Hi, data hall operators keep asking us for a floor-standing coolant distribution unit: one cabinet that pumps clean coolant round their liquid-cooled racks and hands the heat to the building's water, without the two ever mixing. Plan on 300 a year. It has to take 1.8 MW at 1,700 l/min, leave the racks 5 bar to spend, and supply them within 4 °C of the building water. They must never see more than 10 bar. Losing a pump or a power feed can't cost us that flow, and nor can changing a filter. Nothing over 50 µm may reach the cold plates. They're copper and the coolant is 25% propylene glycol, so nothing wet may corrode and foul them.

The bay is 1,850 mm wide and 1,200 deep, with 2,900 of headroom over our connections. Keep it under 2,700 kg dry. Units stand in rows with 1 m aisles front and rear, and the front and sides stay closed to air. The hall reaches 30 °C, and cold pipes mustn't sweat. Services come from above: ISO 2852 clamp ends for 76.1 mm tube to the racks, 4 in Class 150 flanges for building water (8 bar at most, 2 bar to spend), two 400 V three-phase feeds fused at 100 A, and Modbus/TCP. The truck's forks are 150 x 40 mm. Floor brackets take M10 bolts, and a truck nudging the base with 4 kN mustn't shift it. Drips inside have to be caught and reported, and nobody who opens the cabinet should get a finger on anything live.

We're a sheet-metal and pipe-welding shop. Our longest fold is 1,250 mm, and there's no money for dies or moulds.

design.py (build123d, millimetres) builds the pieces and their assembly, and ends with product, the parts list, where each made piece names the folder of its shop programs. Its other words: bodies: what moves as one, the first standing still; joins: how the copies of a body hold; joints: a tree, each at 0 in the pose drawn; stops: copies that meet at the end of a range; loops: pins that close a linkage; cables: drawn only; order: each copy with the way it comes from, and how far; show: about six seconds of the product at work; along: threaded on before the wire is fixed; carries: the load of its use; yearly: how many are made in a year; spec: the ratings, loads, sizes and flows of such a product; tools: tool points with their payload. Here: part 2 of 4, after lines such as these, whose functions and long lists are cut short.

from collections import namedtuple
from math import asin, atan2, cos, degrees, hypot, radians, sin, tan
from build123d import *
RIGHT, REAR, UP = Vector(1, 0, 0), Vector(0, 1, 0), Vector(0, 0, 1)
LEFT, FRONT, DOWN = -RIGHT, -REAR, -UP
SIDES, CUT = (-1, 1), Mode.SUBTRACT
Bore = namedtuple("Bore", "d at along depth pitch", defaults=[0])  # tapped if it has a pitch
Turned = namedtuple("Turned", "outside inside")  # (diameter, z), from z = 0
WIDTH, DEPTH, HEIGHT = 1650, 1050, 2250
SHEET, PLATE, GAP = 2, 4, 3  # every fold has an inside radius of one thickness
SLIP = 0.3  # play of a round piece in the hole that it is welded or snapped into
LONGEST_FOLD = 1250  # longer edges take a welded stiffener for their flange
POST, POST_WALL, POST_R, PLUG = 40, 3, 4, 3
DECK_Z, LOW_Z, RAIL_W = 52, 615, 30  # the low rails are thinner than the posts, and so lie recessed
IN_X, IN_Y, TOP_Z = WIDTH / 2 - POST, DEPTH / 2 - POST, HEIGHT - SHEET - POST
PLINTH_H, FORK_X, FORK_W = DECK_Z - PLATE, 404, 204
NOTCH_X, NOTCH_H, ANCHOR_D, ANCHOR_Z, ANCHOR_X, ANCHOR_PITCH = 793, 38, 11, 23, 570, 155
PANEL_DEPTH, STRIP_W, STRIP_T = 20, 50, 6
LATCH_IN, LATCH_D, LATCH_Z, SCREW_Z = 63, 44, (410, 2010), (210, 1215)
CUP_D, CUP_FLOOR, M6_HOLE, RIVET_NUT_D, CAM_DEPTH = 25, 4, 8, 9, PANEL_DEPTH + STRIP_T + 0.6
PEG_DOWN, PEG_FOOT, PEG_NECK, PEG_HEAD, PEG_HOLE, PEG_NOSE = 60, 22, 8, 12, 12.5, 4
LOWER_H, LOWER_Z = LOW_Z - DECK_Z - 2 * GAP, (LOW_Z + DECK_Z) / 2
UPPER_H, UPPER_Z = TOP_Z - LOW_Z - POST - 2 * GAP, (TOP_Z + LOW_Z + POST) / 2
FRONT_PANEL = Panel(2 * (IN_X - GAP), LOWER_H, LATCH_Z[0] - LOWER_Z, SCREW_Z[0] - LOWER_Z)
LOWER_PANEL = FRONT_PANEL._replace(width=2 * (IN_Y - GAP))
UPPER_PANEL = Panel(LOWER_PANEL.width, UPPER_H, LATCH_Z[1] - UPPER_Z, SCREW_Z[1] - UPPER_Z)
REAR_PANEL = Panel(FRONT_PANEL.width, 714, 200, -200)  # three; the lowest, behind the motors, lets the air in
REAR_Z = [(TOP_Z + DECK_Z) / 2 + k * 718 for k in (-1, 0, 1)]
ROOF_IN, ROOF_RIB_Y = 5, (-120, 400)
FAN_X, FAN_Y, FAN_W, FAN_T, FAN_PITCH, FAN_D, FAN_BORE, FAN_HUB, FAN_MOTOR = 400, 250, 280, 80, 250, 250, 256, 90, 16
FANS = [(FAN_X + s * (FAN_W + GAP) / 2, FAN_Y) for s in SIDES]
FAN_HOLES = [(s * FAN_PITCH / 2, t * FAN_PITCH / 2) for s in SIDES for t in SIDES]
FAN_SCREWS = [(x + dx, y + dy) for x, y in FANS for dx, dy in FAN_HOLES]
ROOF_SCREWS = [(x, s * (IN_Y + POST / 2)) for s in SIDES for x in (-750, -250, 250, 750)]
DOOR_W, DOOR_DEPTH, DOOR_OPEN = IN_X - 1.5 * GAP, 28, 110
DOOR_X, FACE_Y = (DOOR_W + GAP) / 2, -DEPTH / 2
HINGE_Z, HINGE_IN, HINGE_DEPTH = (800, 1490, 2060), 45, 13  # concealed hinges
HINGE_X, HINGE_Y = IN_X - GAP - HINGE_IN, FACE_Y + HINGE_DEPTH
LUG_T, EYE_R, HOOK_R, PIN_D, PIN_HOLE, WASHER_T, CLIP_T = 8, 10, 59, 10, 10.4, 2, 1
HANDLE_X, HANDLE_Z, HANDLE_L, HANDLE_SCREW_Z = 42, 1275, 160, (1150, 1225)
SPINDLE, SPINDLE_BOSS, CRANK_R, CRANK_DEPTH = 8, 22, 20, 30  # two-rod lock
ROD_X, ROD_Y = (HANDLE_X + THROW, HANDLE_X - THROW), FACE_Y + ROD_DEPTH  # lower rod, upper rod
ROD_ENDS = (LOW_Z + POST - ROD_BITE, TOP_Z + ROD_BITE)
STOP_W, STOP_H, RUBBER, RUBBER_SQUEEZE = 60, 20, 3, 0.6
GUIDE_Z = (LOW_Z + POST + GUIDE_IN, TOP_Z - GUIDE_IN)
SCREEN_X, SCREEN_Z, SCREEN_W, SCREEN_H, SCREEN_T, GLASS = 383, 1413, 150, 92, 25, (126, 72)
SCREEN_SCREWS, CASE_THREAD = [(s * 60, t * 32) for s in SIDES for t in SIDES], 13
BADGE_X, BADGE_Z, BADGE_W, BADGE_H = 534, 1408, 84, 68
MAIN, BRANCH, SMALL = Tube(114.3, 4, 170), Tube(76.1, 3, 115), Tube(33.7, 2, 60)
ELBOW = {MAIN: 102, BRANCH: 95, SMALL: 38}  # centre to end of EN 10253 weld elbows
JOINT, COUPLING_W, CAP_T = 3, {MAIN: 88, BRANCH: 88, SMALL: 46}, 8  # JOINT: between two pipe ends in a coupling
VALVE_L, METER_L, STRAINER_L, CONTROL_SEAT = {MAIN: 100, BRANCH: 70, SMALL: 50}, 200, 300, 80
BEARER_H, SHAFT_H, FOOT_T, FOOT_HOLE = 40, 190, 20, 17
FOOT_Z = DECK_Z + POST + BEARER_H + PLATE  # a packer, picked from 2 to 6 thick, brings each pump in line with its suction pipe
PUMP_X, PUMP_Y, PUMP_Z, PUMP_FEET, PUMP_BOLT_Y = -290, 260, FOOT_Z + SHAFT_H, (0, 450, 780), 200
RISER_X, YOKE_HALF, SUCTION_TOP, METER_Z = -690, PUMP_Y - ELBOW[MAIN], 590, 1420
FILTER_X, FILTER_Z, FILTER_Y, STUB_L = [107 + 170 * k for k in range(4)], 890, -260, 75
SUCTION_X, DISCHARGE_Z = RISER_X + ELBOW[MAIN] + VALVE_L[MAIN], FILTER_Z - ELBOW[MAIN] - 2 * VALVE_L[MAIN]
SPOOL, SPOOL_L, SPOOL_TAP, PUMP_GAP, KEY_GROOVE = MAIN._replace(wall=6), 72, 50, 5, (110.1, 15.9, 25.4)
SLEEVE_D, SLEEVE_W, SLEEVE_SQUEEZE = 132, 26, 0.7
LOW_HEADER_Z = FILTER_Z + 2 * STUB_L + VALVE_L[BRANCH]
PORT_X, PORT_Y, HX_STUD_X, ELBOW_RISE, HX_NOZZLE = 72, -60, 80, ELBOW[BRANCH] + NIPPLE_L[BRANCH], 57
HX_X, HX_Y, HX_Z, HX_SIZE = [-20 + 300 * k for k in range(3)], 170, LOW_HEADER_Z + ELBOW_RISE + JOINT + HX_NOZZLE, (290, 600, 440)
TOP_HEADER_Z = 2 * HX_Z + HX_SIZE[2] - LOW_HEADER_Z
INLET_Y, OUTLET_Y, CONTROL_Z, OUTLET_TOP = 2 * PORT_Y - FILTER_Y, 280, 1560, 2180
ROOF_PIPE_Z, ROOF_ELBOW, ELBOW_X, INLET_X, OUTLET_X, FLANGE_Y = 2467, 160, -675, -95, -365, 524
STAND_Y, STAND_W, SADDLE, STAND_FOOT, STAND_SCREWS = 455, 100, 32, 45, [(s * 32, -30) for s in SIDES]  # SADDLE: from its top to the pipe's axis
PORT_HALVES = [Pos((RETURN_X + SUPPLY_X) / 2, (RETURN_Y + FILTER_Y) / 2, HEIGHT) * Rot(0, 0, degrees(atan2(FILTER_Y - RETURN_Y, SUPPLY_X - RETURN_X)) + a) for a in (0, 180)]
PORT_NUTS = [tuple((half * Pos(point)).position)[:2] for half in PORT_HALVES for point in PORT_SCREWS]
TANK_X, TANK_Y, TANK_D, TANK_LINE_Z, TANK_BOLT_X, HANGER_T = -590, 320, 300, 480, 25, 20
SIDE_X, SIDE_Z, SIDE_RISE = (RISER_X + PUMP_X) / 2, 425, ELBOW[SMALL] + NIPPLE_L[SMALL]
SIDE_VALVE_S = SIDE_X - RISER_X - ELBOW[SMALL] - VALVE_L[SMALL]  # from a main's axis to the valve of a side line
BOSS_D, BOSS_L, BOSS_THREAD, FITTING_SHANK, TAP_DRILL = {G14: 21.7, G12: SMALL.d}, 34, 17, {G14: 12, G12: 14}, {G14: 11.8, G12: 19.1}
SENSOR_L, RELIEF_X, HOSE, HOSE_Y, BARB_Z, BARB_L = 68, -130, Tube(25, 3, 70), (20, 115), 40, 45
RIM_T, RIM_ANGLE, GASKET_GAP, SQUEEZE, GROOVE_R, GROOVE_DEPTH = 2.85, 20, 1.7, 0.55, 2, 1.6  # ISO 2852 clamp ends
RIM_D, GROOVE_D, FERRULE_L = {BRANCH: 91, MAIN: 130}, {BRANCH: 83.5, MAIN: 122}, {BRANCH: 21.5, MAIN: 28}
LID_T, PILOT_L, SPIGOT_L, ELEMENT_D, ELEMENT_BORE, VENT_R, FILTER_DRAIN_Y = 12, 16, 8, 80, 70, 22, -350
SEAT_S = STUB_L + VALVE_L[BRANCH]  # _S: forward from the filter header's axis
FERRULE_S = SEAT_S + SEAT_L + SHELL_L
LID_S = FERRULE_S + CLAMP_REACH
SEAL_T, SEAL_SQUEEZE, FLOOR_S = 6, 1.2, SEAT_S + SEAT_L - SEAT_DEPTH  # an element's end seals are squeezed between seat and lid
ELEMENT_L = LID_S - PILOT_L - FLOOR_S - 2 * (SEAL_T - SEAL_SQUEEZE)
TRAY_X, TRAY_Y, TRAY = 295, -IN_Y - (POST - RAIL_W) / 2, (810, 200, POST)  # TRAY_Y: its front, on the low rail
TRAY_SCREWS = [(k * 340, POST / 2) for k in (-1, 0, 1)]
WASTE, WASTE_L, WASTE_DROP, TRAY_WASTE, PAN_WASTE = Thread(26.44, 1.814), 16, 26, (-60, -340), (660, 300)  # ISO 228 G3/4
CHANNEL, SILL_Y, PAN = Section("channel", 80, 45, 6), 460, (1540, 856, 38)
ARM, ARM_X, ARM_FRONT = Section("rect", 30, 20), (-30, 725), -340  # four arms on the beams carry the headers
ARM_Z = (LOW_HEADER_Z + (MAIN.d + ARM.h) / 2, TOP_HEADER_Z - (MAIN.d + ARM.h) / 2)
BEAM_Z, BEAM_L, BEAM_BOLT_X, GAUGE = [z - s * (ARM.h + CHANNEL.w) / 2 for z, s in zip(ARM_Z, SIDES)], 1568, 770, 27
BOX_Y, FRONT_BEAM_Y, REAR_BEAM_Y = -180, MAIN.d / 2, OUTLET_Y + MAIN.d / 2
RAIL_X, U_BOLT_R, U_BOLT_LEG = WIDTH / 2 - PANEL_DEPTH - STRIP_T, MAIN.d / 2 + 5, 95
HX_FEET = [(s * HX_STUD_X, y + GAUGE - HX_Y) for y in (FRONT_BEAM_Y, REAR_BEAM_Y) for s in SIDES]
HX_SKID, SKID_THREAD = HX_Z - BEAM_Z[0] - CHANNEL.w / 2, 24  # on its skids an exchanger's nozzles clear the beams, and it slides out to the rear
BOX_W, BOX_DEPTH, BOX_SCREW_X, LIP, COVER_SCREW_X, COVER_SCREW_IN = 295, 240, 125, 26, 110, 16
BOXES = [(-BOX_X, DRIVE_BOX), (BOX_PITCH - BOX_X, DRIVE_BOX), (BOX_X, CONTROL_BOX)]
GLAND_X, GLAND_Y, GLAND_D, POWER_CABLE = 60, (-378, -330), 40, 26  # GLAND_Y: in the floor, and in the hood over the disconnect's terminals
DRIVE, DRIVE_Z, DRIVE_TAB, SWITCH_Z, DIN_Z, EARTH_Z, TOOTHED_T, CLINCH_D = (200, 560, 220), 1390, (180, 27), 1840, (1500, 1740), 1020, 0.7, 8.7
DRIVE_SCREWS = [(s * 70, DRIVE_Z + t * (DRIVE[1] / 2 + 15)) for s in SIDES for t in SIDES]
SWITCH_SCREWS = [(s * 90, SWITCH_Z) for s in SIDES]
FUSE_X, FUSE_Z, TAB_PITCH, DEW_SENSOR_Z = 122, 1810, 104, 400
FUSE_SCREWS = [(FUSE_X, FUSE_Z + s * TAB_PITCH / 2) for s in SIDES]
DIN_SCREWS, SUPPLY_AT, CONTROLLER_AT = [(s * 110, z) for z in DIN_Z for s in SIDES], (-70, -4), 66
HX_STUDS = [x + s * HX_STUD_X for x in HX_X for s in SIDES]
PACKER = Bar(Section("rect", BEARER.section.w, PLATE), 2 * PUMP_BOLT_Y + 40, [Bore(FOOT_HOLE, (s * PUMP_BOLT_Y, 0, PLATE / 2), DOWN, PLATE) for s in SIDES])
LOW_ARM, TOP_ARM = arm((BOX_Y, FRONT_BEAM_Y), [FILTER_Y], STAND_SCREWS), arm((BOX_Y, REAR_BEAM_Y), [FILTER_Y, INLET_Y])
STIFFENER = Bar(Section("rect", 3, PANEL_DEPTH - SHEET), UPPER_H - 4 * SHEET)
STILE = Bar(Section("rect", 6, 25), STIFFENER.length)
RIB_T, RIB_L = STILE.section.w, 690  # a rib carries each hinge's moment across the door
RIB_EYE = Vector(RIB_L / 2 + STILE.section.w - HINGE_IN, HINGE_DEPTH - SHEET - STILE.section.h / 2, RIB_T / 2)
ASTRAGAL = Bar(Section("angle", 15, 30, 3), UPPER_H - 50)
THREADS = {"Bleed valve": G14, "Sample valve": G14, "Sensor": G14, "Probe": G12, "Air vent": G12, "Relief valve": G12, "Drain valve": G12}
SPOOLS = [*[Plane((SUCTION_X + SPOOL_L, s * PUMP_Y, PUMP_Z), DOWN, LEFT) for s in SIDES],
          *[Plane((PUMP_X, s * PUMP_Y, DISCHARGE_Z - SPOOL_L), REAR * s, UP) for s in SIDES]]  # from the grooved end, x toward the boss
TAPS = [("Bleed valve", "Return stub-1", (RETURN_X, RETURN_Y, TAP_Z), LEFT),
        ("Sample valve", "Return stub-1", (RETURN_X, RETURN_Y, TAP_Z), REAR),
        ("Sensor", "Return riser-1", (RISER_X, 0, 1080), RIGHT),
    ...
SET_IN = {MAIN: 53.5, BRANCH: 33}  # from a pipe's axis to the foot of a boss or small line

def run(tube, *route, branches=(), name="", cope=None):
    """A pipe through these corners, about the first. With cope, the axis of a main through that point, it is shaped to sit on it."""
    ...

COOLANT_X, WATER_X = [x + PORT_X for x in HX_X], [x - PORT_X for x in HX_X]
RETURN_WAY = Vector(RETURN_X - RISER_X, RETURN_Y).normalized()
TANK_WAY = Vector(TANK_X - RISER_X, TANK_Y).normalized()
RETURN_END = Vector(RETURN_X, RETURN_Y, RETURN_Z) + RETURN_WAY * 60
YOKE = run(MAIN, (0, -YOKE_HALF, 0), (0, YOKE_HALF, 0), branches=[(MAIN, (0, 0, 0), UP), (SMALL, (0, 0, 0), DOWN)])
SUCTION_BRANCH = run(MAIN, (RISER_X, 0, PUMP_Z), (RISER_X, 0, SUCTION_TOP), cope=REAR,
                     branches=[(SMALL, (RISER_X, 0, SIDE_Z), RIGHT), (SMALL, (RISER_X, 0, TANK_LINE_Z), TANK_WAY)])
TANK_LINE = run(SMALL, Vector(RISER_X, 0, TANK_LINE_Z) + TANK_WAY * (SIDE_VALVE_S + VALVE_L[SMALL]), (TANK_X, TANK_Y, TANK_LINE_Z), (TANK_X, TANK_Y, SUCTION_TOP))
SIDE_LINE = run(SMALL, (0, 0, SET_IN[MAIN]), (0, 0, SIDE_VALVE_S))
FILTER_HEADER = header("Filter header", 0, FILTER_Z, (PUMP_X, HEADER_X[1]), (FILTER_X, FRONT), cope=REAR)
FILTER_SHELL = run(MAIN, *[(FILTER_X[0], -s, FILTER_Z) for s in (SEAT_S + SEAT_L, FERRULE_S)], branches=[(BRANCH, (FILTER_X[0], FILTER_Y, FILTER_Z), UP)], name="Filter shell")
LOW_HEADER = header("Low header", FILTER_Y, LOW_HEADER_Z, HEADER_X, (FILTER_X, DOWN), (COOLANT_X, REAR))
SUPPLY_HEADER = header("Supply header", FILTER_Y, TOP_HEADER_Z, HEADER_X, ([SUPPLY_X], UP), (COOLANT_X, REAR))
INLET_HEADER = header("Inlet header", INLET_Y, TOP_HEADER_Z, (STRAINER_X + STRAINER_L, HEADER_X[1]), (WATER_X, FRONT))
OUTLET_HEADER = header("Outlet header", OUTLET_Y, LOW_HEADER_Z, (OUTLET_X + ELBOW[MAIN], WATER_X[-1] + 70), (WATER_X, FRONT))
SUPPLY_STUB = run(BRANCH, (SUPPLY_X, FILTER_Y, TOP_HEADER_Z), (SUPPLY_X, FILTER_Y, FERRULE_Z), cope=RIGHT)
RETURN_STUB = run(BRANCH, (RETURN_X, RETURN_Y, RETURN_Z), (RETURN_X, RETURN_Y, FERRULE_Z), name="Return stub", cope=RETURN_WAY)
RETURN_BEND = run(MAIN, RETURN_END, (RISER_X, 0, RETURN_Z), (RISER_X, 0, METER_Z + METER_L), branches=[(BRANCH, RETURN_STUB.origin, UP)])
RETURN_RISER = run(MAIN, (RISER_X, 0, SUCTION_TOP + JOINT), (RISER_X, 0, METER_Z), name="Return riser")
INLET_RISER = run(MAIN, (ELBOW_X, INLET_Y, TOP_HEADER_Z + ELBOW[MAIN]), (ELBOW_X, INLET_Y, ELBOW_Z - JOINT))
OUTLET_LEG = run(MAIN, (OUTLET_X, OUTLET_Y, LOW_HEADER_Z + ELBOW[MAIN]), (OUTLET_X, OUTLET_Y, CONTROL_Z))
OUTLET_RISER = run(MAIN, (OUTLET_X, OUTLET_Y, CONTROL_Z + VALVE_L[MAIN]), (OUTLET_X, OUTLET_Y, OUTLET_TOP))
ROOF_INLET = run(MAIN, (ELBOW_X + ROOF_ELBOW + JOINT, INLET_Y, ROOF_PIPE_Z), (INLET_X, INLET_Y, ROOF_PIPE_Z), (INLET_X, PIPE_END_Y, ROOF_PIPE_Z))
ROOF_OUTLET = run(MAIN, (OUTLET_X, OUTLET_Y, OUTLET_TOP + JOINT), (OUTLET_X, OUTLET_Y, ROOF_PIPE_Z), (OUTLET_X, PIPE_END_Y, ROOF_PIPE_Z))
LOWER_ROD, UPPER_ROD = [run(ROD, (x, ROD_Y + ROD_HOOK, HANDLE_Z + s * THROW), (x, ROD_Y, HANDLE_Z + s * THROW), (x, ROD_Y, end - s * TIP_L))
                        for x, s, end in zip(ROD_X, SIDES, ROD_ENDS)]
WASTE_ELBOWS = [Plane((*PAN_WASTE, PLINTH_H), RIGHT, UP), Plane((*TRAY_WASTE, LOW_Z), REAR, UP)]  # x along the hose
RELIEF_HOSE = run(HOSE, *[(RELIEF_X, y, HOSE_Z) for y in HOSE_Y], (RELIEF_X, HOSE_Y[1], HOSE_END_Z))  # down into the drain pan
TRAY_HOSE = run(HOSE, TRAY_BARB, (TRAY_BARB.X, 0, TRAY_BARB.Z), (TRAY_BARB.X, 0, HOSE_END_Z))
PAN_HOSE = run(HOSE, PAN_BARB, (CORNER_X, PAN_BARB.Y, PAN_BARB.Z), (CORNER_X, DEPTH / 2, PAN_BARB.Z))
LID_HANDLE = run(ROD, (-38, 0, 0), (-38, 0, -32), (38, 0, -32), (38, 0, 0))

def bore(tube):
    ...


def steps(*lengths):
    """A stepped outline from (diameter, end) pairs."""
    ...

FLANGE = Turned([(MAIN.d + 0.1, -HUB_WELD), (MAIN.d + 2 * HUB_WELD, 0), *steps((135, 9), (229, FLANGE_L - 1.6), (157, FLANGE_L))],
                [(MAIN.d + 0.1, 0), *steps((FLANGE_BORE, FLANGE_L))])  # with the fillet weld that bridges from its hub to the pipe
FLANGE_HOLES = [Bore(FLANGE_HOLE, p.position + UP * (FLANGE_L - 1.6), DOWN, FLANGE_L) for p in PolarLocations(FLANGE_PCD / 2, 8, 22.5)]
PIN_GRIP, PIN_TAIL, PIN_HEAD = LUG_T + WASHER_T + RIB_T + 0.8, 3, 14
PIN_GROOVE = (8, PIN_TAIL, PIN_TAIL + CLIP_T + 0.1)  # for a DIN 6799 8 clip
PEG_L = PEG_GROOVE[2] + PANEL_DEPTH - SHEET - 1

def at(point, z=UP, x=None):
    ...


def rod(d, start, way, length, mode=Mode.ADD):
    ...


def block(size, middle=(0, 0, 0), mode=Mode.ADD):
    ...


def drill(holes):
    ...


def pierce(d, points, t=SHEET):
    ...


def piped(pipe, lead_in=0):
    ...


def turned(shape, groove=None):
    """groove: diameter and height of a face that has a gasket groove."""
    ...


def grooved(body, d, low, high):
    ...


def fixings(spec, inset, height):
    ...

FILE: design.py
def make_flange():
    with BuildPart() as part:
        add(turned(FLANGE))
        drill(FLANGE_HOLES)
    return part.part


def make_elbow(tube):
    """It starts up along z, and turns toward x."""
    with BuildPart() as part:
        with BuildSketch():
            Circle(tube.d / 2)
            Circle(bore(tube) / 2, mode=CUT)
        revolve(axis=Axis((ELBOW[tube], 0, 0), REAR), revolution_arc=90)
    return part.part

def make_pump():
    ports = ((LEFT, PUMP_X - SUCTION_X - SPOOL_L - PUMP_GAP), (UP, DISCHARGE_Z - SPOOL_L - PUMP_GAP - PUMP_Z))
    with BuildPart() as part:
        rod(300, (-65, 0, 0), RIGHT, 130)
        fillet(part.edges().filter_by(GeomType.CIRCLE), 6)
        rod(240, (65, 0, 0), RIGHT, 215)  # magnet coupling
        pump_foot(PUMP_FEET[0])
        for way, length in ports:  # grooved ends
            with Locations(at(way * length, -way)):
                add(grooved(turned(Turned(steps((MAIN.d, length)), [])), *KEY_GROOVE))
        for way, length in ports:
            rod(bore(SPOOL), (0, 0, 0), way, length, CUT)
        rod(260, (-55, 0, 0), RIGHT, 110, CUT)  # volute
    return part.part


def pump_foot(x):
    block((70, PACKER.length, FOOT_T), (x, 0, FOOT_T / 2 - SHAFT_H))
    block((50, 220, 90), (x, 0, FOOT_T + 45 - SHAFT_H))
    pierce(FOOT_HOLE, [(x, s * PUMP_BOLT_Y, -SHAFT_H) for s in SIDES], FOOT_T)


def make_motor():
    with BuildPart() as part:
        rod(350, (880, 0, 0), RIGHT, 140)  # fan cowl
        fillet(part.edges().sort_by(Axis.X)[-1], 40)
        rod(350, (280, 0, 0), RIGHT, 20)
        with BuildSketch(Plane.YZ.offset(300)):
            Circle(150)
            with PolarLocations(155, 20, 9):
                Rectangle(30, 6)
        extrude(amount=580)
        block((220, 220, 160), (610, 0, 185))  # terminal box
        for x in PUMP_FEET[1:]:
            pump_foot(x)
    return part.part


def make_exchanger():
    with BuildPart() as part:
        with BuildSketch():
            RectangleRounded(*HX_SIZE[:2], 30)
        extrude(amount=HX_SIZE[2])
        for s in SIDES:
            for d, mode in ((BRANCH.d, Mode.ADD), (bore(BRANCH), CUT)):
                rod(d, (s * PORT_X, PORT_Y - HX_Y, -HX_NOZZLE), UP, HX_SIZE[2] + 2 * HX_NOZZLE, mode)
            block((24, 400, HX_SKID), (s * HX_STUD_X, 90, -HX_SKID / 2))
        drill([Bore(8, (x, y, -HX_SKID), UP, SKID_THREAD) for x, y in HX_FEET])
    return part.part


def make_coupling(tube):
    band, width = tube.d / 2 + 11, COUPLING_W[tube]
    with BuildPart() as part:
        Cylinder(band, width)
        chamfer(part.edges().filter_by(GeomType.CIRCLE), 5)
        block((30, 22, width - 12), (band + 7, 0, 0))  # lock, with two bolts
        for s in SIDES:
            rod(12, (band + 12, -19, s * width / 5), REAR, 38)
        Cylinder(tube.d / 2 - 0.04, width, mode=CUT)
    return part.part


def make_coupling_half():
    key_d, groove_start, _ = KEY_GROOVE
    outside, pocket, key = SLEEVE_D / 2 + 8, (SLEEVE_D / 2 - SLEEVE_SQUEEZE, SLEEVE_W / 2 + 0.5), PUMP_GAP / 2 + groove_start
    side = [(outside, key - 2), (outside - 8, key + 6), (key_d / 2 - 0.04, key + 6), (key_d / 2 - 0.04, key), (MAIN.d / 2 + 0.5, key), (MAIN.d / 2 + 0.5, pocket[1]), pocket]
    with BuildPart() as part:
        with BuildSketch(Plane.XZ):
            Polygon(*side, *[(r, -z) for r, z in side[::-1]], align=None)
        revolve(axis=Axis.Z, revolution_arc=180)
        for s in SIDES:
            block((28, 14, 30), (s * (outside + 10), 7, 0))
        rod(18, (outside + 13, 14, 0), REAR, 14)  # nut
    return part.part


def bolted_body(tube, length):
    """A body that comes out from between the flanges of two weld ends, once its four tie bolts are undone."""
    Cylinder(tube.d / 2 + 16, length)
    with Locations(*[(0, 0, s * (length / 2 - 4)) for s in SIDES]):
        Cylinder(tube.d / 2 + 18, 8)
    with PolarLocations(tube.d / 2 + 11, 4, 45):
        Cylinder(5, length + 10)


def make_valve(tube, seat=None):
    """With a narrower seat, it is a control valve and carries its actuator."""
    with BuildPart() as part:
        Cylinder(tube.d / 2, VALVE_L[tube])
        bolted_body(tube, 32)
        rod(28, (0, 0, 0), RIGHT, tube.d / 2 + 40)
        if seat:
            block((100, 110, 190), (tube.d / 2 + 90, 0, 40))
            for way in (UP, DOWN):
                with Locations(at(way * (VALVE_L[tube] / 2 - 15), way)):
                    Cone(seat / 2, bore(tube) / 2, 30, mode=CUT)
        Cylinder((seat or bore(tube)) / 2, VALVE_L[tube], mode=CUT)
        rod(12.2, (0, 0, 0), RIGHT, tube.d / 2 + 42, CUT)
    return part.part


def make_disc(tube, seat=None):
    radius = (seat or bore(tube)) / 2
    with BuildPart() as part:
        Sphere(radius - 0.05, rotation=(90, 0, 0))
        Box(tube.d, min(12, radius / 2), tube.d, mode=Mode.INTERSECT)
        rod(12, (radius - 4, 0, 0), RIGHT, tube.d / 2 + 45 - radius)
        if not seat:
            block((8, 22, 1.5 * tube.d), (tube.d / 2 + 44.2, 0, 0.75 * tube.d - 12))
    return part.part


def inline(length, *heads, bolted=True):
    """A unit with weld ends in a main; heads: (d, from, to) of what stands on its side."""
    with BuildPart() as part:
        Cylinder(MAIN.d / 2, length)
        bolted_body(MAIN, length - 50) if bolted else Cylinder(MAIN.d / 2 + 10, length - 64)
        for d, start, end in heads:
            rod(d, (start, 0, 0), RIGHT, end - start)
        Cylinder(bore(MAIN) / 2, length, mode=CUT)
    return part.part


def make_check_valve(): return inline(VALVE_L[MAIN], (17, 0, 90))  # with a drain plug over its seat
def make_flow_meter(): return inline(METER_L, (90, 0, 150))
def make_strainer(): return inline(STRAINER_L, (100, 0, 200), (130, 200, 225), (26, 225, 275), bolted=False)  # leg, cap and blow-down valve; the screen drops 500 clear
def make_roof_elbow(): return piped(run(MAIN._replace(bend=MAIN.d), (0, 0, 0), (0, 0, ROOF_ELBOW), (ROOF_ELBOW, 0, ROOF_ELBOW)))


def make_tank():
    top = BEAM_Z[0] - SUCTION_TOP - JOINT
    with BuildPart() as part:
        rod(TANK_D, (0, 0, 57), UP, top - 130)
        fillet(part.edges().filter_by(GeomType.CIRCLE), 70)
        rod(SMALL.d, (0, 0, 0), UP, 57)
        block((90, HANGER_T, 120), (0, REAR_BEAM_Y - TANK_Y - HANGER_T / 2, top - 35))  # hanger
        drill([Bore(8, (s * TANK_BOLT_X, REAR_BEAM_Y - TANK_Y, top), FRONT, HANGER_T) for s in SIDES])
        rod(bore(SMALL), (0, 0, 0), UP, 200, CUT)
    return part.part


def make_side_filter():
    length = FILTER_Z - SIDE_Z - 2 * (SIDE_RISE + JOINT)
    with BuildPart() as part:
        rod(110, (0, 0, 32), UP, length - 64)
        fillet(part.edges().filter_by(GeomType.CIRCLE), 15)
        rod(SMALL.d, (0, 0, 0), UP, length)
        rod(bore(SMALL), (0, 0, 0), UP, length, CUT)
    return part.part


def make_element():
    with BuildPart() as part:
        add(ring(ELEMENT_BORE, ELEMENT_D, ELEMENT_L))
        with Locations((0, 0, ELEMENT_L / 2)):
            for angle in (0, 60, 120):  # windows in the cage that carries the mesh
                Box(2 * ELEMENT_D, 26, ELEMENT_L - 40, rotation=(0, 0, angle), mode=CUT)
    return part.part


def make_gasket():
    with BuildPart() as part:
        with BuildSketch(Plane.XZ):
            with Locations(((RIM_D[MAIN] + bore(MAIN)) / 4, 0)):
                Rectangle((RIM_D[MAIN] - bore(MAIN)) / 2, GASKET_GAP + SQUEEZE)
            with Locations((GROOVE_D[MAIN] / 2, 0)):
                Ellipse(GROOVE_R, GROOVE_DEPTH + (GASKET_GAP + SQUEEZE) / 2)
        revolve(axis=Axis.Z)
    return part.part


def make_clamp_half():
    edge, slope = RIM_D[MAIN] / 2, tan(radians(RIM_ANGLE))
    flank = [(edge - 6, 9), (edge - 6, GASKET_GAP / 2 + RIM_T + 6 * slope), (edge + 2, GASKET_GAP / 2 + RIM_T - 2 * slope)]
    with BuildPart() as part:
        with BuildSketch(Plane.XZ):
            Polygon((edge + 8, 9), *flank, *[(r, -z) for r, z in flank[::-1]], (edge + 8, -9), align=None)
        revolve(axis=Axis.Z, revolution_arc=180)
        for s in SIDES:
            block((20, 10, 16), (s * (edge + 14), 5, 0))
        rod(12, (edge + 17, 10, 0), REAR, 12)  # nut
    return part.part


def fitting(name, *body, stem=False, barb=False):
    """A threaded fitting: its shank points to -z, and a hexagon and (d, length) steps stand on it."""
    thread = THREADS[name]
    with BuildPart() as part:
        with BuildSketch():
            RegularPolygon(thread.d / 2 + 3, 6, major_radius=False)
        extrude(amount=10)
        rod(thread.d, (0, 0, 0), DOWN, FITTING_SHANK[thread])
        for d, length in body:
            rod(d, (0, 0, 0), UP, length)
        if stem:  # reaches into the flow
            rod(thread.d / 2, (0, 0, 0), DOWN, BOSS_L + 15)
        if barb:
            rod(bore(HOSE) + 1, (0, 0, BARB_Z), REAR, BARB_L)
    return part.part


def make_waste():
    """It comes down through a floor, and draws its elbow up against it."""
    with BuildPart() as part:
        rod(WASTE.d + 18, (0, 0, 0), UP, 1)
        rod(WASTE.d, (0, 0, 0), DOWN, WASTE_L)
        rod(bore(HOSE) + 1, (0, 0, 1), DOWN, WASTE_L + 1, CUT)
    return part.part


def make_waste_elbow():
    with BuildPart() as part:
        rod(WASTE.d + 10, (0, 0, 0), DOWN, WASTE_DROP + 12)
        rod(bore(HOSE) + 1, (0, 0, -WASTE_DROP), RIGHT, BARB_L)
        rod(WASTE.d, (0, 0, 0), DOWN, WASTE_DROP + 9, CUT)
        rod(bore(HOSE) - 2, (0, 0, -WASTE_DROP), RIGHT, BARB_L, CUT)
    return part.part


def make_u_bolt():
    with BuildPart() as part:
        with BuildLine() as line:
            arc = CenterArc((0, 0), U_BOLT_R, 180, 180)
            for end in (arc @ 0, arc @ 1):
                Line(end, end + REAR * U_BOLT_LEG)
        with BuildSketch(Plane((U_BOLT_R, U_BOLT_LEG, 0), z_dir=FRONT)):
            Circle(5)
        sweep(path=line.wire())
    return part.part


def make_latch():
    """The dished housing of a quarter-turn latch, with the barb that holds it in the panel."""
    d = LATCH_D
    return turned(Turned([(d + 4, -1.5), (d + 6, 0), (d - SLIP, 0), (d - SLIP, SHEET), (d + 1.2, SHEET), (d - 1, 7), (d - 8, 18), (20, 18), (20, CAM_DEPTH)],
                         [(d - 2, -1.5), (d - 4, 6), (d - 12, 15), (10.2, 15), (10.2, CAM_DEPTH)]))


def make_latch_cam():
    with BuildPart() as part:
        with BuildSketch(Plane.XY.offset(CAM_DEPTH)):
            SlotCenterPoint((11, 0), (0, 0), 16)
        extrude(amount=4)
        rod(10, (0, 0, 15), UP, CAM_DEPTH - 15)
        rod(18, (0, 0, 3), UP, 12)
        block((3, 18, 6), (0, 0, 3), CUT)
    return part.part


def make_handle_plate():
    with BuildPart() as part:
        with BuildSketch():
            with Locations((0, 17 - HANDLE_L / 2)):
                RectangleRounded(32, HANDLE_L, 6)
        extrude(amount=-10)
        rod(SPINDLE_BOSS, (0, 0, 0), UP, 10)
        rod(14.2, (0, 0, -10), UP, 20, CUT)
        drill([Bore(5, (0, z - HANDLE_Z, 0), DOWN, 8.8) for z in HANDLE_SCREW_Z])
    return part.part


def make_handle():
    with BuildPart() as part:
        with BuildSketch(Plane.XY.offset(-10.2)):
            with Locations((0, 17 - HANDLE_L / 2)):
                RectangleRounded(24, HANDLE_L - 8, 6)
        extrude(amount=-16)
        fillet(part.edges().group_by(Axis.Z)[0], 5)
        rod(14, (0, 0, -11), UP, 11 + CRANK_DEPTH)
        rod(18, (0, 0, 10.2), UP, 2)
        with BuildSketch(Plane.XY.offset(CRANK_DEPTH)):
            Rectangle(SPINDLE, SPINDLE, 45)
        extrude(amount=PLATE - 0.2)
        rod(5, (0, 0, CRANK_DEPTH + PLATE), DOWN, 12, CUT)
    return part.part


def make_touchscreen():
    with BuildPart() as part:
        with BuildSketch():
            RectangleRounded(SCREEN_W, SCREEN_H, 4)
        extrude(amount=-SCREEN_T)
        block((*GLASS, 2), (0, 0, -SCREEN_T), CUT)
        rod(24, (0, 0, 0), UP, 10)  # cable socket
        drill([Bore(5, point, DOWN, CASE_THREAD) for point in SCREEN_SCREWS])
    return part.part


def make_display():
    with BuildPart() as part:
        block((*GLASS, 1), (0, 0, 0.5 - SCREEN_T))
    return part.part


def make_drive():
    with BuildPart() as part:
        block(DRIVE, (0, 0, DRIVE[2] / 2))
        chamfer(part.edges().filter_by(Axis.Y).group_by(Axis.Z)[-1], 15)
        block((DRIVE_TAB[0], DRIVE[1] + 2 * DRIVE_TAB[1], 3), (0, 0, 1.5))
        pierce(7, [(x, z - DRIVE_Z) for x, z in DRIVE_SCREWS], 3)
    return part.part


def make_fan():
    with BuildPart() as part:
        with BuildSketch():
            RectangleRounded(FAN_W, FAN_W, 12)
            Circle(FAN_BORE / 2, mode=CUT)
        extrude(amount=-FAN_T)
        with BuildSketch(Plane.XY.offset(-FAN_T)):  # the motor, on four struts
            Circle(FAN_HUB / 2)
            with PolarLocations(FAN_W / 4, 4, 45):
                Rectangle(FAN_W / 2, 6)
        extrude(amount=FAN_MOTOR)
        with BuildSketch(Plane.XY.offset(-FAN_T)):  # finger guard
            for d in range(FAN_D - 10, FAN_HUB, -20):
                Circle(d / 2)
                Circle(d / 2 - 3, mode=CUT)
        extrude(amount=3)
        drill([Bore(12.2, (0, 0, -FAN_T), UP, FAN_MOTOR), *[Bore(5, point, DOWN, CASE_THREAD) for point in FAN_HOLES]])
    return part.part


def make_fan_rotor():
    with BuildPart() as part:
        with Locations((0, 0, -35)):
            with PolarLocations(FAN_D / 4, 5):
                Box(FAN_D / 2, 70, 3, rotation=(30, 0, 0))
        rod(FAN_D, (0, 0, 0), DOWN, FAN_T, Mode.INTERSECT)
        rod(FAN_HUB, (0, 0, -10), DOWN, FAN_T - FAN_MOTOR - 10.2)
        rod(12, (0, 0, -10), DOWN, FAN_T - 10)
    return part.part


def make_shutter():
    with BuildPart() as part:
        with Locations((0, 0, 11)):
            with GridLocations(0, 11, 1, 23):
                Box(FAN_W, 1, 18, rotation=(15, 0, 0))
        rod(FAN_BORE + 2, (0, 0, 0), UP, 22, Mode.INTERSECT)
        add(ring(FAN_BORE, FAN_BORE + 4, 22))
        with BuildSketch():
            RectangleRounded(FAN_W, FAN_W, 12)
            Circle(FAN_BORE / 2, mode=CUT)
        extrude(amount=SHEET)
        pierce(6, FAN_HOLES)
    return part.part


def make_disconnect():
    with BuildPart() as part:
        block((150, 130, 150), (0, 0, 75))
        block((204, 40, 3), (0, 0, 1.5))
        knob_column(150)
        pierce(7, [(x, 0) for x, _ in SWITCH_SCREWS], 3)
    return part.part


def make_supply_switch():
    with BuildPart() as part:
        add(din_unit(36))
        knob_column(110)
    return part.part


def knob_column(foot):
    """Carries a switch's knob forward into the cover."""
    rod(30, (0, 0, foot), UP, BOX_DEPTH - SHEET - foot)
    rod(12.2, (0, 0, BOX_DEPTH - SHEET), DOWN, 30, CUT)


def tabbed_case(depth):
    with BuildPart() as part:
        block((36, 80, depth), (0, 0, depth / 2))
        block((20, TAB_PITCH + 20, 3), (0, 0, 1.5))
        pierce(7, [(0, s * TAB_PITCH / 2) for s in SIDES], 3)
    return part.part


def pad(length, width):
    with BuildPart() as part:
        block((length, width, RUBBER), (0, 0, RUBBER / 2))
    return part.part


def make_switch_knob():
    with BuildPart() as part:
        rod(12, (0, 0, 0), DOWN, 28)
        rod(64, (0, 0, 0), UP, 8)
        block((16, 60, 22), (0, 0, 19))
    return part.part


def make_din_rail():
    """EN 60715 top-hat rail, 35 x 7.5."""
    with BuildPart() as part:
        block((250, 27, 7.5), (0, 0, 3.75))
        block((250, 35, 1), (0, 0, 7))
        block((250, 25, 7.5), (0, 0, 4.75), CUT)
        pierce(6.6, [(x, 0) for x, _ in DIN_SCREWS[:2]], 1)
    return part.part


def din_unit(width):
    with BuildPart() as part:
        block((width, 120, 110), (0, 0, 58))
        block((width, 27.4, 8), (0, 0, 3.5), CUT)
        block((width, 35, 1), (0, 0, 7), CUT)
    return part.part


def make_gland():
    """A snap-in M40 cable gland, outside toward -z."""
    d = GLAND_D
    return turned(Turned([(d - 6, -22), (d + 4, -16), (d + 4, -5), (d + 8, -5), (d + 8, 0), (d - SLIP, 0), (d - SLIP, SHEET), (d + 1.2, SHEET), (d - 1, 9)],
                         [(POWER_CABLE, -22), (POWER_CABLE, -10), (d - 4, -5), (d - 4, 9)]))


def make_plug():
    inside = POST - 2 * POST_WALL
    with BuildPart() as part:
        with BuildSketch():
            RectangleRounded(POST, POST, POST_R)
        extrude(amount=PLUG)
        block((inside - 6, inside - 6, 14), (0, 0, -7))
        with BuildSketch(*[Plane.XY.offset(-z) for z in (5, 9, 13)]):
            RectangleRounded(inside + 0.08, inside + 0.08, 2)
        extrude(amount=-1)
    return part.part

def screw(size):
    """A hexagon bolt or a button head screw, on a serrated flange."""
    with BuildPart() as part:
        rod(size.flange, (0, 0, 0), UP, size.d / 6)
        rod(size.d, (0, 0, 0), DOWN, size.length)
        if size.d > 6:
            with BuildSketch():
                RegularPolygon(size.key / 2, 6, major_radius=False)
            extrude(amount=size.d)
        else:
            rod(1.75 * size.d, (0, 0, 0), UP, 0.55 * size.d)
            with BuildSketch(Plane.XY.offset(0.55 * size.d)):
                RegularPolygon(size.key / 2, 6, major_radius=False)
            extrude(amount=-size.d / 3, mode=CUT)
    return part.part


def nut(d, across, height, collar=0):
    with BuildPart() as part:
        with BuildSketch():
            RegularPolygon(across / 2, 6, major_radius=False)
        extrude(amount=height)
        rod(across - 1, (0, 0, 0), UP, height + collar)
        rod(d, (0, 0, 0), UP, height + collar, CUT)
    return part.part


def ring(d, outside, height): return turned(Turned(steps((outside, height)), steps((d, height))))
def make_clinch_nut(): return turned(Turned([(CLINCH_D, -0.9), *steps((CLINCH_D, 0), (11, 4))[1:]], [(6, -0.9), (6, 4)]))
def make_earth_stud(): return turned(Turned(steps((12, 3), (6, 16)), []))


def make_clip():
    with BuildPart() as part:
        add(ring(PIN_GROOVE[0], 16, CLIP_T))
        block((10, 6.5, 3), (-5, 0, 0), CUT)
    return part.part


# Where each copy stands. On a face of the cabinet, x runs across, y up and z inward.
FRONT_FACE, REAR_FACE = at((0, FACE_Y, 0), REAR, LEFT), at((0, -FACE_Y, 0), FRONT, RIGHT)
SIDE_FACES = [at((s * WIDTH / 2, 0, 0), LEFT * s, FRONT * s) for s in SIDES]
UPRIGHT, FLIP = Rot(0, 0, 90), Rot(180, 0, 0)
CORNERS = [(s, t) for t in SIDES for s in SIDES]
PANELS = [("Front panel", FRONT_PANEL, FRONT_FACE * Pos(0, LOWER_Z)), *[("Lower panel", LOWER_PANEL, f * Pos(0, LOWER_Z)) for f in SIDE_FACES],
          *[("Upper panel", UPPER_PANEL, f * Pos(0, UPPER_Z)) for f in SIDE_FACES],
          *[(name, REAR_PANEL, REAR_FACE * Pos(0, z)) for name, z in zip(("Intake panel", "Rear panel", "Rear panel"), REAR_Z)]]
STIFFENED = [k for k, (_, spec, _) in enumerate(PANELS) if max(spec.width, spec.height) > LONGEST_FOLD]
LATCHES = [place * Pos(x, y) * Rot(0, 0, 180 * (x < 0)) for _, spec, place in PANELS for x, y in fixings(spec, LATCH_IN, spec.latch)]
CUPS = [place * Pos(point) for _, spec, place in PANELS for point in fixings(spec, STRIP_W / 2, spec.screw)]
PEGS = [place * Pos(*point, SHEET + PEG_L) * FLIP for _, spec, place in PANELS for point in fixings(spec, STRIP_W / 2, spec.height / 2 - PEG_DOWN)]
DOOR_STOPS = [at((0, FACE_Y + DOOR_DEPTH + RUBBER - RUBBER_SQUEEZE, z), REAR, RIGHT * s) for z, s in zip((LOW_Z + POST, TOP_Z), SIDES)]
HINGES = [(s, z) for s in SIDES for z in HINGE_Z]
PIN_Z = RIB_T + WASHER_T - PIN_GRIP - PIN_GROOVE[2]  # a hinge's height is the top of its frame lug
HANDLE, SCREEN = FRONT_FACE * Pos(-HANDLE_X, HANDLE_Z), FRONT_FACE * Pos(-SCREEN_X, SCREEN_Z)
PUMPS = [Pos(PUMP_X, s * PUMP_Y, PUMP_Z) for s in SIDES]
YOKES = [Pos(RISER_X, 0, PUMP_Z), at((PUMP_X, 0, FILTER_Z), RIGHT, DOWN)]
PUMP_VALVES = [*[at((SUCTION_X - VALVE_L[MAIN] / 2, s * PUMP_Y, PUMP_Z), LEFT, UP) for s in SIDES],
               *[at((PUMP_X, s * PUMP_Y, DISCHARGE_Z + 1.5 * VALVE_L[MAIN]), UP, RIGHT) for s in SIDES]]
FILTERS = [at((x, 0, FILTER_Z), FRONT, RIGHT) for x in FILTER_X]
GASKETS = [f * Pos(0, 0, LID_S - GASKET_GAP / 2) * Rot(0, 0, 45) for f in FILTERS]
PUMP_JOINTS = [at(end.origin - end.z_dir * PUMP_GAP / 2, end.z_dir, REAR) for end in SPOOLS]
SIDE_LINES = [at((RISER_X, 0, SIDE_Z), RIGHT, UP), at((PUMP_X, 0, FILTER_Z), LEFT, DOWN), at((RISER_X, 0, TANK_LINE_Z), TANK_WAY, UP)]
SIDE_VALVES = [line * Pos(0, 0, SIDE_VALVE_S + VALVE_L[SMALL] / 2) * Rot(0, 0, angle) for line, angle in zip(SIDE_LINES, (90, 90, 0))]
LIDS = [f * Pos(0, 0, LID_S + LID_T) * Rot(0, 180, 0) for f in FILTERS]
FILTER_VALVES = [*[at((x, VALVE_L[BRANCH] / 2 - SEAT_S, FILTER_Z), FRONT, DOWN) for x in FILTER_X],
                 *[at((x, FILTER_Y, (FILTER_Z + LOW_HEADER_Z) / 2), UP, FRONT) for x in FILTER_X]]
HX_BRANCHES = [*[at((x, FILTER_Y, z), way, REAR) for z, way in ((LOW_HEADER_Z, UP), (TOP_HEADER_Z, DOWN)) for x in COOLANT_X],
               *[at((x, y, z), way, FRONT) for y, z, way in ((INLET_Y, TOP_HEADER_Z, DOWN), (OUTLET_Y, LOW_HEADER_Z, UP)) for x in WATER_X]]
HX_CORNERS = [place * Pos(abs(place.position.Y - PORT_Y), 0) for place in HX_BRANCHES]
CONTROL_VALVE = at((OUTLET_X, OUTLET_Y, CONTROL_Z + VALVE_L[MAIN] / 2), UP, REAR)
TAP_FACES = [at(Vector(point) + way * (SET_IN[BRANCH if "stub" in on else MAIN] + BOSS_L), way) for _, on, point, way in TAPS]
BOX_WALLS = [at((x, BOX_Y - SHEET, 0), FRONT, RIGHT) for x, _ in BOXES]  # x across, y up, z forward from the inside of the back
BOX_ENDS = [at((x, BOX_Y - SHEET, bottom), UP, LEFT) for x, (bottom, _) in BOXES]
BOX_MIDDLES = [wall * Pos(0, sum(heights) / 2) for wall, (_, heights) in zip(BOX_WALLS, BOXES)]
DEW_SENSOR = REAR_FACE * Pos(IN_X - STRIP_W / 2, DEW_SENSOR_Z, PANEL_DEPTH + STRIP_T)
UNIT_SCREWS = [wall * Pos(point) for wall, points in zip(BOX_WALLS, [DRIVE_SCREWS + SWITCH_SCREWS + FUSE_SCREWS] * 2 + [DIN_SCREWS]) for point in points]
LIP_HOLES = [end * at((s * COVER_SCREW_X, BOX_DEPTH - SHEET, COVER_SCREW_IN), REAR) for end in BOX_ENDS for s in SIDES]
EARTHS = [*[at((s * RAIL_X, -IN_Y + STRIP_W / 2, EARTH_Z), LEFT * s) for s in SIDES],
          *[at((s * (IN_X - GAP - STILE.section.w), FACE_Y + SHEET + STILE.section.h / 2, EARTH_Z), LEFT * s) for s in SIDES],
          *[wall * Pos(-90, heights[1] - 50) for wall, (_, heights) in zip(BOX_WALLS, BOXES)]]
U_BOLTS = [Pos(RISER_X, 0, BEAM_Z[0]), Pos(OUTLET_X, OUTLET_Y, BEAM_Z[0]), *[at((x, FILTER_Y, LOW_HEADER_Z), RIGHT, REAR) for x in ARM_X],
           *[at((x, y, TOP_HEADER_Z), RIGHT, FRONT) for y in (FILTER_Y, INLET_Y) for x in ARM_X]]
HANGERS = [at((x + s * STAND_SCREWS[0][1], 0, ARM_Z[0] - ARM.h / 2), DOWN, FRONT * s) for x, s in zip(ARM_X, SIDES)]
BEAMS = [(BOX_Y, BEAM_Z[0]), (BOX_Y, BEAM_Z[1]), (FRONT_BEAM_Y, BEAM_Z[0]), (REAR_BEAM_Y, BEAM_Z[0]), (REAR_BEAM_Y, BEAM_Z[1])]
FLANGE_INSIDE = CHANNEL.w / 2 - CHANNEL.wall
TRAY_FRONT = at((TRAY_X, TRAY_Y + SHEET, LOW_Z), FRONT, RIGHT)
HOSES = {"Relief hose": RELIEF_HOSE, "Pan hose": PAN_HOSE, "Tray hose": TRAY_HOSE}
SINGLE_PIPES = {"Suction branch": SUCTION_BRANCH, "Tank line": TANK_LINE, "Filter header": FILTER_HEADER, "Low header": LOW_HEADER,
                "Supply header": SUPPLY_HEADER, "Inlet header": INLET_HEADER, "Outlet header": OUTLET_HEADER, "Supply stub": SUPPLY_STUB,
                "Return stub": RETURN_STUB, "Return bend": RETURN_BEND, "Return riser": RETURN_RISER, "Inlet riser": INLET_RISER,
                "Outlet leg": OUTLET_LEG, "Outlet riser": OUTLET_RISER, "Roof inlet": ROOF_INLET, "Roof outlet": ROOF_OUTLET,
                "Lower rod": LOWER_ROD, "Upper rod": UPPER_ROD, **HOSES}


def strips(faces, half, z):
    return [face * Pos(s * (half - STRIP_W / 2), z, PANEL_DEPTH + STRIP_T / 2) * UPRIGHT for face in faces for s in SIDES]


def stiffeners(spec, place):
    upright = spec.height > LONGEST_FOLD
    return [place * Rot(0, 0, 90 * upright) * Pos(0, s * (min(spec.width, spec.height) - STIFFENER.section.w) / 2, (PANEL_DEPTH + SHEET) / 2) for s in SIDES]


def lug(s, z, t):
    """A piece t thick that lies on height z, mirrored for the left door."""
    return Pos(s * HINGE_X, HINGE_Y, z + t * (s < 0)) * Rot(0, 180 * (s < 0), 0)


PLACES = {
    "Deck": [Pos(0, 0, DECK_Z) * FLIP],
    "Fork channel": [Pos(s * FORK_X, 0, PLINTH_H) * FLIP for s in SIDES],
    "Plinth middle": [FRONT_FACE, REAR_FACE],
    "Plinth end": [at((s * ANCHOR_X, t * (DEPTH - PLATE) / 2 + s * PLATE / 2, 0), FRONT * s, RIGHT * s) for s, t in CORNERS],
    "Sill": [Pos(0, s * SILL_Y, DECK_Z + POST / 2) for s in SIDES],
    "Bearer": [Pos(PUMP_X + x, 0, DECK_Z + POST + BEARER_H / 2) * UPRIGHT for x in PUMP_FEET],
    "Packer": [Pos(PUMP_X + x, s * PUMP_Y, FOOT_Z - PLATE / 2) * UPRIGHT for s in SIDES for x in PUMP_FEET],
    "Post": [at((s * (IN_X + POST / 2), t * (IN_Y + POST / 2), (TOP_Z + DECK_Z) / 2), REAR * s, UP) for s, t in CORNERS],
    "Top rail": [Pos(0, s * (IN_Y + POST / 2), TOP_Z + POST / 2) for s in SIDES],
    "Low rail": [Pos(0, -IN_Y - POST / 2, LOW_Z + POST / 2)],
    "Side rail": [Pos(s * x, 0, z + POST / 2) * UPRIGHT for x, z in ((IN_X + POST / 2, LOW_Z), ((WIDTH - RAIL_W) / 2, TOP_Z)) for s in SIDES],
    "Lower strip": strips(SIDE_FACES, IN_Y, LOWER_Z) + strips([FRONT_FACE], IN_X, LOWER_Z),
    "Upper strip": strips(SIDE_FACES, IN_Y, UPPER_Z),
    "Rear strip": strips([REAR_FACE], IN_X, REAR_Z[1]),
    "Shelf rail": [at((s * RAIL_X, 0, z - CHANNEL.w), LEFT * s, REAR) for z in BEAM_Z for s in SIDES],
    "Frame lug": [lug(s, z - LUG_T, LUG_T) for s, z in HINGES],
    "Door stop": DOOR_STOPS, "Door pad": [stop * Pos(0, STOP_H / 2, -RUBBER) for stop in DOOR_STOPS],
    "Plug": [at((s * (WIDTH / 2 - PLUG), t * (IN_Y + POST / 2), TOP_Z + POST / 2), RIGHT * s, UP) for s, t in CORNERS],
    **{name: [at((0, *BEAMS[k]), REAR, RIGHT) for k in numbers] for name, numbers in (("Box beam", (0, 1)), ("Front beam", [2]), ("Rear beam", [3]), ("Top beam", [4]))},
    "Beam bolt": [Pos(s * BEAM_BOLT_X, y + GAUGE, z - FLANGE_INSIDE) for y, z in BEAMS for s in SIDES]
                 + [at((TANK_X + s * TANK_BOLT_X, REAR_BEAM_Y + CHANNEL.wall, BEAM_Z[0]), REAR) for s in SIDES],
    "Beam nut": [at((s * BEAM_BOLT_X, y + GAUGE, z - CHANNEL.w / 2 - CHANNEL.wall), DOWN) for y, z in BEAMS for s in SIDES],
    **{name: [Pos(x, ARM_FRONT + bar.length / 2, z) * UPRIGHT for x in ARM_X] for name, bar, z in zip(("Low arm", "Top arm"), (LOW_ARM, TOP_ARM), ARM_Z)},
    "Arm bolt": [at((x, y + GAUGE, z + s * FLANGE_INSIDE), DOWN * s) for z, s, rear in zip(BEAM_Z, SIDES, (FRONT_BEAM_Y, REAR_BEAM_Y)) for y in (BOX_Y, rear) for x in ARM_X],
    "Header hanger": HANGERS, "Hanger screw": [hanger * Pos(*point, PLATE) for hanger in HANGERS for point in STAND_SCREWS],
    "Drain pan": [Pos(0, 0, DECK_Z)], "Pan side": [at((0, s * PAN[1] / 2, DECK_Z), REAR * s, LEFT * s) for s in SIDES],
    "Filter tray": [Pos(TRAY_X, TRAY_Y + SHEET + TRAY[1] / 2, LOW_Z)], "Tray front": [TRAY_FRONT], "Tray back": [TRAY_FRONT * Pos(0, 0, -TRAY[1] - SHEET)],
    "Tray screw": [TRAY_FRONT * Pos(point) * FLIP for point in TRAY_SCREWS],

    "Waste": [Pos(*PAN_WASTE, DECK_Z + SHEET), Pos(*TRAY_WASTE, LOW_Z + SHEET)], "Waste elbow": [plane.location for plane in WASTE_ELBOWS],
    **{name: [place for kind, _, place in PANELS if kind == name] for name, _, _ in PANELS},
    "Stiffener": [place for k in STIFFENED for place in stiffeners(*PANELS[k][1:])] + [Pos(0, y, HEIGHT - (PANEL_DEPTH + SHEET) / 2) for y in ROOF_RIB_Y],
    "Panel peg": PEGS, "Screw cup": CUPS, "Panel screw": [cup * Pos(0, 0, PANEL_DEPTH - CUP_FLOOR) * FLIP for cup in CUPS],
    "Latch": LATCHES, "Latch cam": LATCHES,
    "Roof": [Pos(0, 0, HEIGHT - SHEET)], "Roof screw": [Pos(x, y, HEIGHT) for x, y in ROOF_SCREWS],
    "Rivet nut": [Pos(x, y, HEIGHT - SHEET) * FLIP for x, y in ROOF_SCREWS] + [TRAY_FRONT * Pos(*point, SHEET) for point in TRAY_SCREWS],
    "Port seal": [half * Pos(0, 0, -RUBBER_SQUEEZE / 2) for half in PORT_HALVES], "Port plate": [half * Pos(0, 0, RUBBER - RUBBER_SQUEEZE) for half in PORT_HALVES],
    "Port screw": [Pos(x, y, HEIGHT + RUBBER - RUBBER_SQUEEZE + PLATE) for x, y in PORT_NUTS],
    **dict.fromkeys(("Fan", "Fan rotor"), [Pos(x, y, HEIGHT - SHEET) for x, y in FANS]),
    "Shutter": [Pos(x, y, HEIGHT) for x, y in FANS], "Fan screw": [Pos(x, y, HEIGHT + SHEET) for x, y in FAN_SCREWS],
    "Left door": [FRONT_FACE * Pos(DOOR_X, UPPER_Z)], "Right door": [FRONT_FACE * Pos(-DOOR_X, UPPER_Z)],
    "Stile": [FRONT_FACE * Pos(-DOOR_X * s - t * (DOOR_W - STILE.section.w) / 2, UPPER_Z, SHEET + STILE.section.h / 2) * UPRIGHT for s, t in ((-1, -1), (1, 1), (1, -1))],
    "Astragal": [at((-GAP / 2 - ASTRAGAL.section.wall, FACE_Y + SHEET + ASTRAGAL.section.h, UPPER_Z), FRONT, UP * -1)],
    "Door seal": [at((GAP / 2 + STILE.section.w / 2, FACE_Y + SHEET + ASTRAGAL.section.h - ASTRAGAL.section.wall, UPPER_Z), FRONT, UP)],
    "Door rib": [lug(s, z + WASHER_T, RIB_T) * Pos(UP * RIB_T - RIB_EYE) for s, z in HINGES],
    "Hinge washer": [Pos(s * HINGE_X, HINGE_Y, z) for s, z in HINGES],
    "Hinge pin": [Pos(s * HINGE_X, HINGE_Y, z + PIN_Z) for s, z in HINGES],
    "Clip": [Pos(s * HINGE_X, HINGE_Y, z + PIN_Z + PIN_TAIL) * UPRIGHT for s, z in HINGES],
    "Rod guide": [Pos(x, ROD_Y, z - PLATE / 2) for x, z in zip(ROD_X, GUIDE_Z)],
    "Rod tip": [at((x, ROD_Y, z), DOWN * s) for x, z, s in zip(ROD_X, ROD_ENDS, SIDES)],
    "Handle plate": [HANDLE], "Handle": [HANDLE], "Crank": [HANDLE * Pos(0, 0, CRANK_DEPTH) * Rot(0, 0, 45)],
    "Door screw": [*[HANDLE * Pos(0, z - HANDLE_Z, SHEET) for z in HANDLE_SCREW_Z], HANDLE * Pos(0, 0, CRANK_DEPTH + PLATE + 1)],
    "Case screw": [SCREEN * Pos(x, y, SHEET) for x, y in SCREEN_SCREWS],
    "Toothed washer": [place * Pos(0, 0, 3) for place in EARTHS], "Washer": [HANDLE * Pos(0, 0, CRANK_DEPTH + PLATE)],
    "Touchscreen": [SCREEN], "Display": [SCREEN], "Badge": [FRONT_FACE * Pos(-BADGE_X, BADGE_Z, -SHEET)],
    "Pump": PUMPS, "Motor": PUMPS,
    "Pump bolt": [Pos(PUMP_X + x, s * PUMP_Y + t * PUMP_BOLT_Y, FOOT_Z + FOOT_T) for s in SIDES for t in SIDES for x in PUMP_FEET],
    "Exchanger": [Pos(x, HX_Y, HX_Z) for x in HX_X],
    "Foot bolt": [at((x, y + GAUGE, BEAM_Z[0] + FLANGE_INSIDE), DOWN) for y in (FRONT_BEAM_Y, REAR_BEAM_Y) for x in HX_STUDS],
    "Nut": [place * at((s * U_BOLT_R, MAIN.d / 2 + (CHANNEL.wall if k < 2 else ARM.h), 0), REAR) for k, place in enumerate(U_BOLTS) for s in SIDES],
    "U bolt": U_BOLTS,
    **{name: [Pos(pipe.origin)] for name, pipe in SINGLE_PIPES.items()},
    "Yoke": [place * Pos(YOKE.origin) for place in YOKES],
    "Main elbow": [*[place * at((0, s * YOKE_HALF, 0), REAR * s, RIGHT) for place in YOKES for s in SIDES], *[at(pipe.origin, DOWN, RIGHT) for pipe in (INLET_RISER, OUTLET_LEG)]],
    "Pump spool": [end.location for end in SPOOLS], "Coupling seal": [joint * Pos(0, 0, -SLEEVE_W / 2) for joint in PUMP_JOINTS],
    "Coupling half": [joint * Rot(0, 0, angle) for joint in PUMP_JOINTS for angle in (0, 180)],
    "Side line": [line * Pos(SIDE_LINE.origin) for line in SIDE_LINES], "Side valve": SIDE_VALVES, "Side valve disc": SIDE_VALVES,
    "Small elbow": [line * Pos(0, 0, SIDE_VALVE_S + VALVE_L[SMALL]) for line in SIDE_LINES[:2]],
    "Small nipple": [line * at((ELBOW[SMALL], 0, SIDE_X - RISER_X), RIGHT) for line in SIDE_LINES[:2]],
    "Stub": [*FILTERS, *[at((x, FILTER_Y, FILTER_Z), UP, REAR) for x in FILTER_X], *[at((x, FILTER_Y, LOW_HEADER_Z), DOWN, RIGHT) for x in FILTER_X]],
    **{name: [place * at((0, 0, 0), RIGHT, REAR) for place in places] for name, places in (("Port stub", HX_BRANCHES[:9]), ("Long stub", HX_BRANCHES[9:]))},
    "Branch elbow": [corner * at(LEFT * ELBOW[BRANCH], RIGHT, UP) for corner in HX_CORNERS], "Branch nipple": [corner * Pos(UP * ELBOW[BRANCH]) for corner in HX_CORNERS],
    "Header cap": [*[at(pipe.origin + pipe.route[-1], RIGHT) for pipe in (FILTER_HEADER, LOW_HEADER, SUPPLY_HEADER, INLET_HEADER, OUTLET_HEADER)],
                   at(LOW_HEADER.origin, LEFT), at(SUPPLY_HEADER.origin, LEFT), at(RETURN_END, RETURN_WAY)],
    "Filter seat": [f * Pos(0, 0, SEAT_S) for f in FILTERS],
    "Filter shell": [Pos(x - FILTER_X[0], 0) * Pos(FILTER_SHELL.origin) for x in FILTER_X],
    "Main ferrule": [f * Pos(0, 0, FERRULE_S) for f in FILTERS],
    "Filter lid": LIDS, "Lid handle": [lid * Pos(LID_HANDLE.origin) for lid in LIDS],
    "Element": [f * Pos(0, 0, FLOOR_S + SEAL_T - SEAL_SQUEEZE) for f in FILTERS],
    "Element seal": [f * Pos(0, 0, s) for s in (LID_S - PILOT_L + SEAL_SQUEEZE - SEAL_T, FLOOR_S - SEAL_SQUEEZE) for f in FILTERS],
    "Gasket": GASKETS, "Clamp half": [place * Rot(0, 0, angle) for place in GASKETS for angle in (0, 180)],
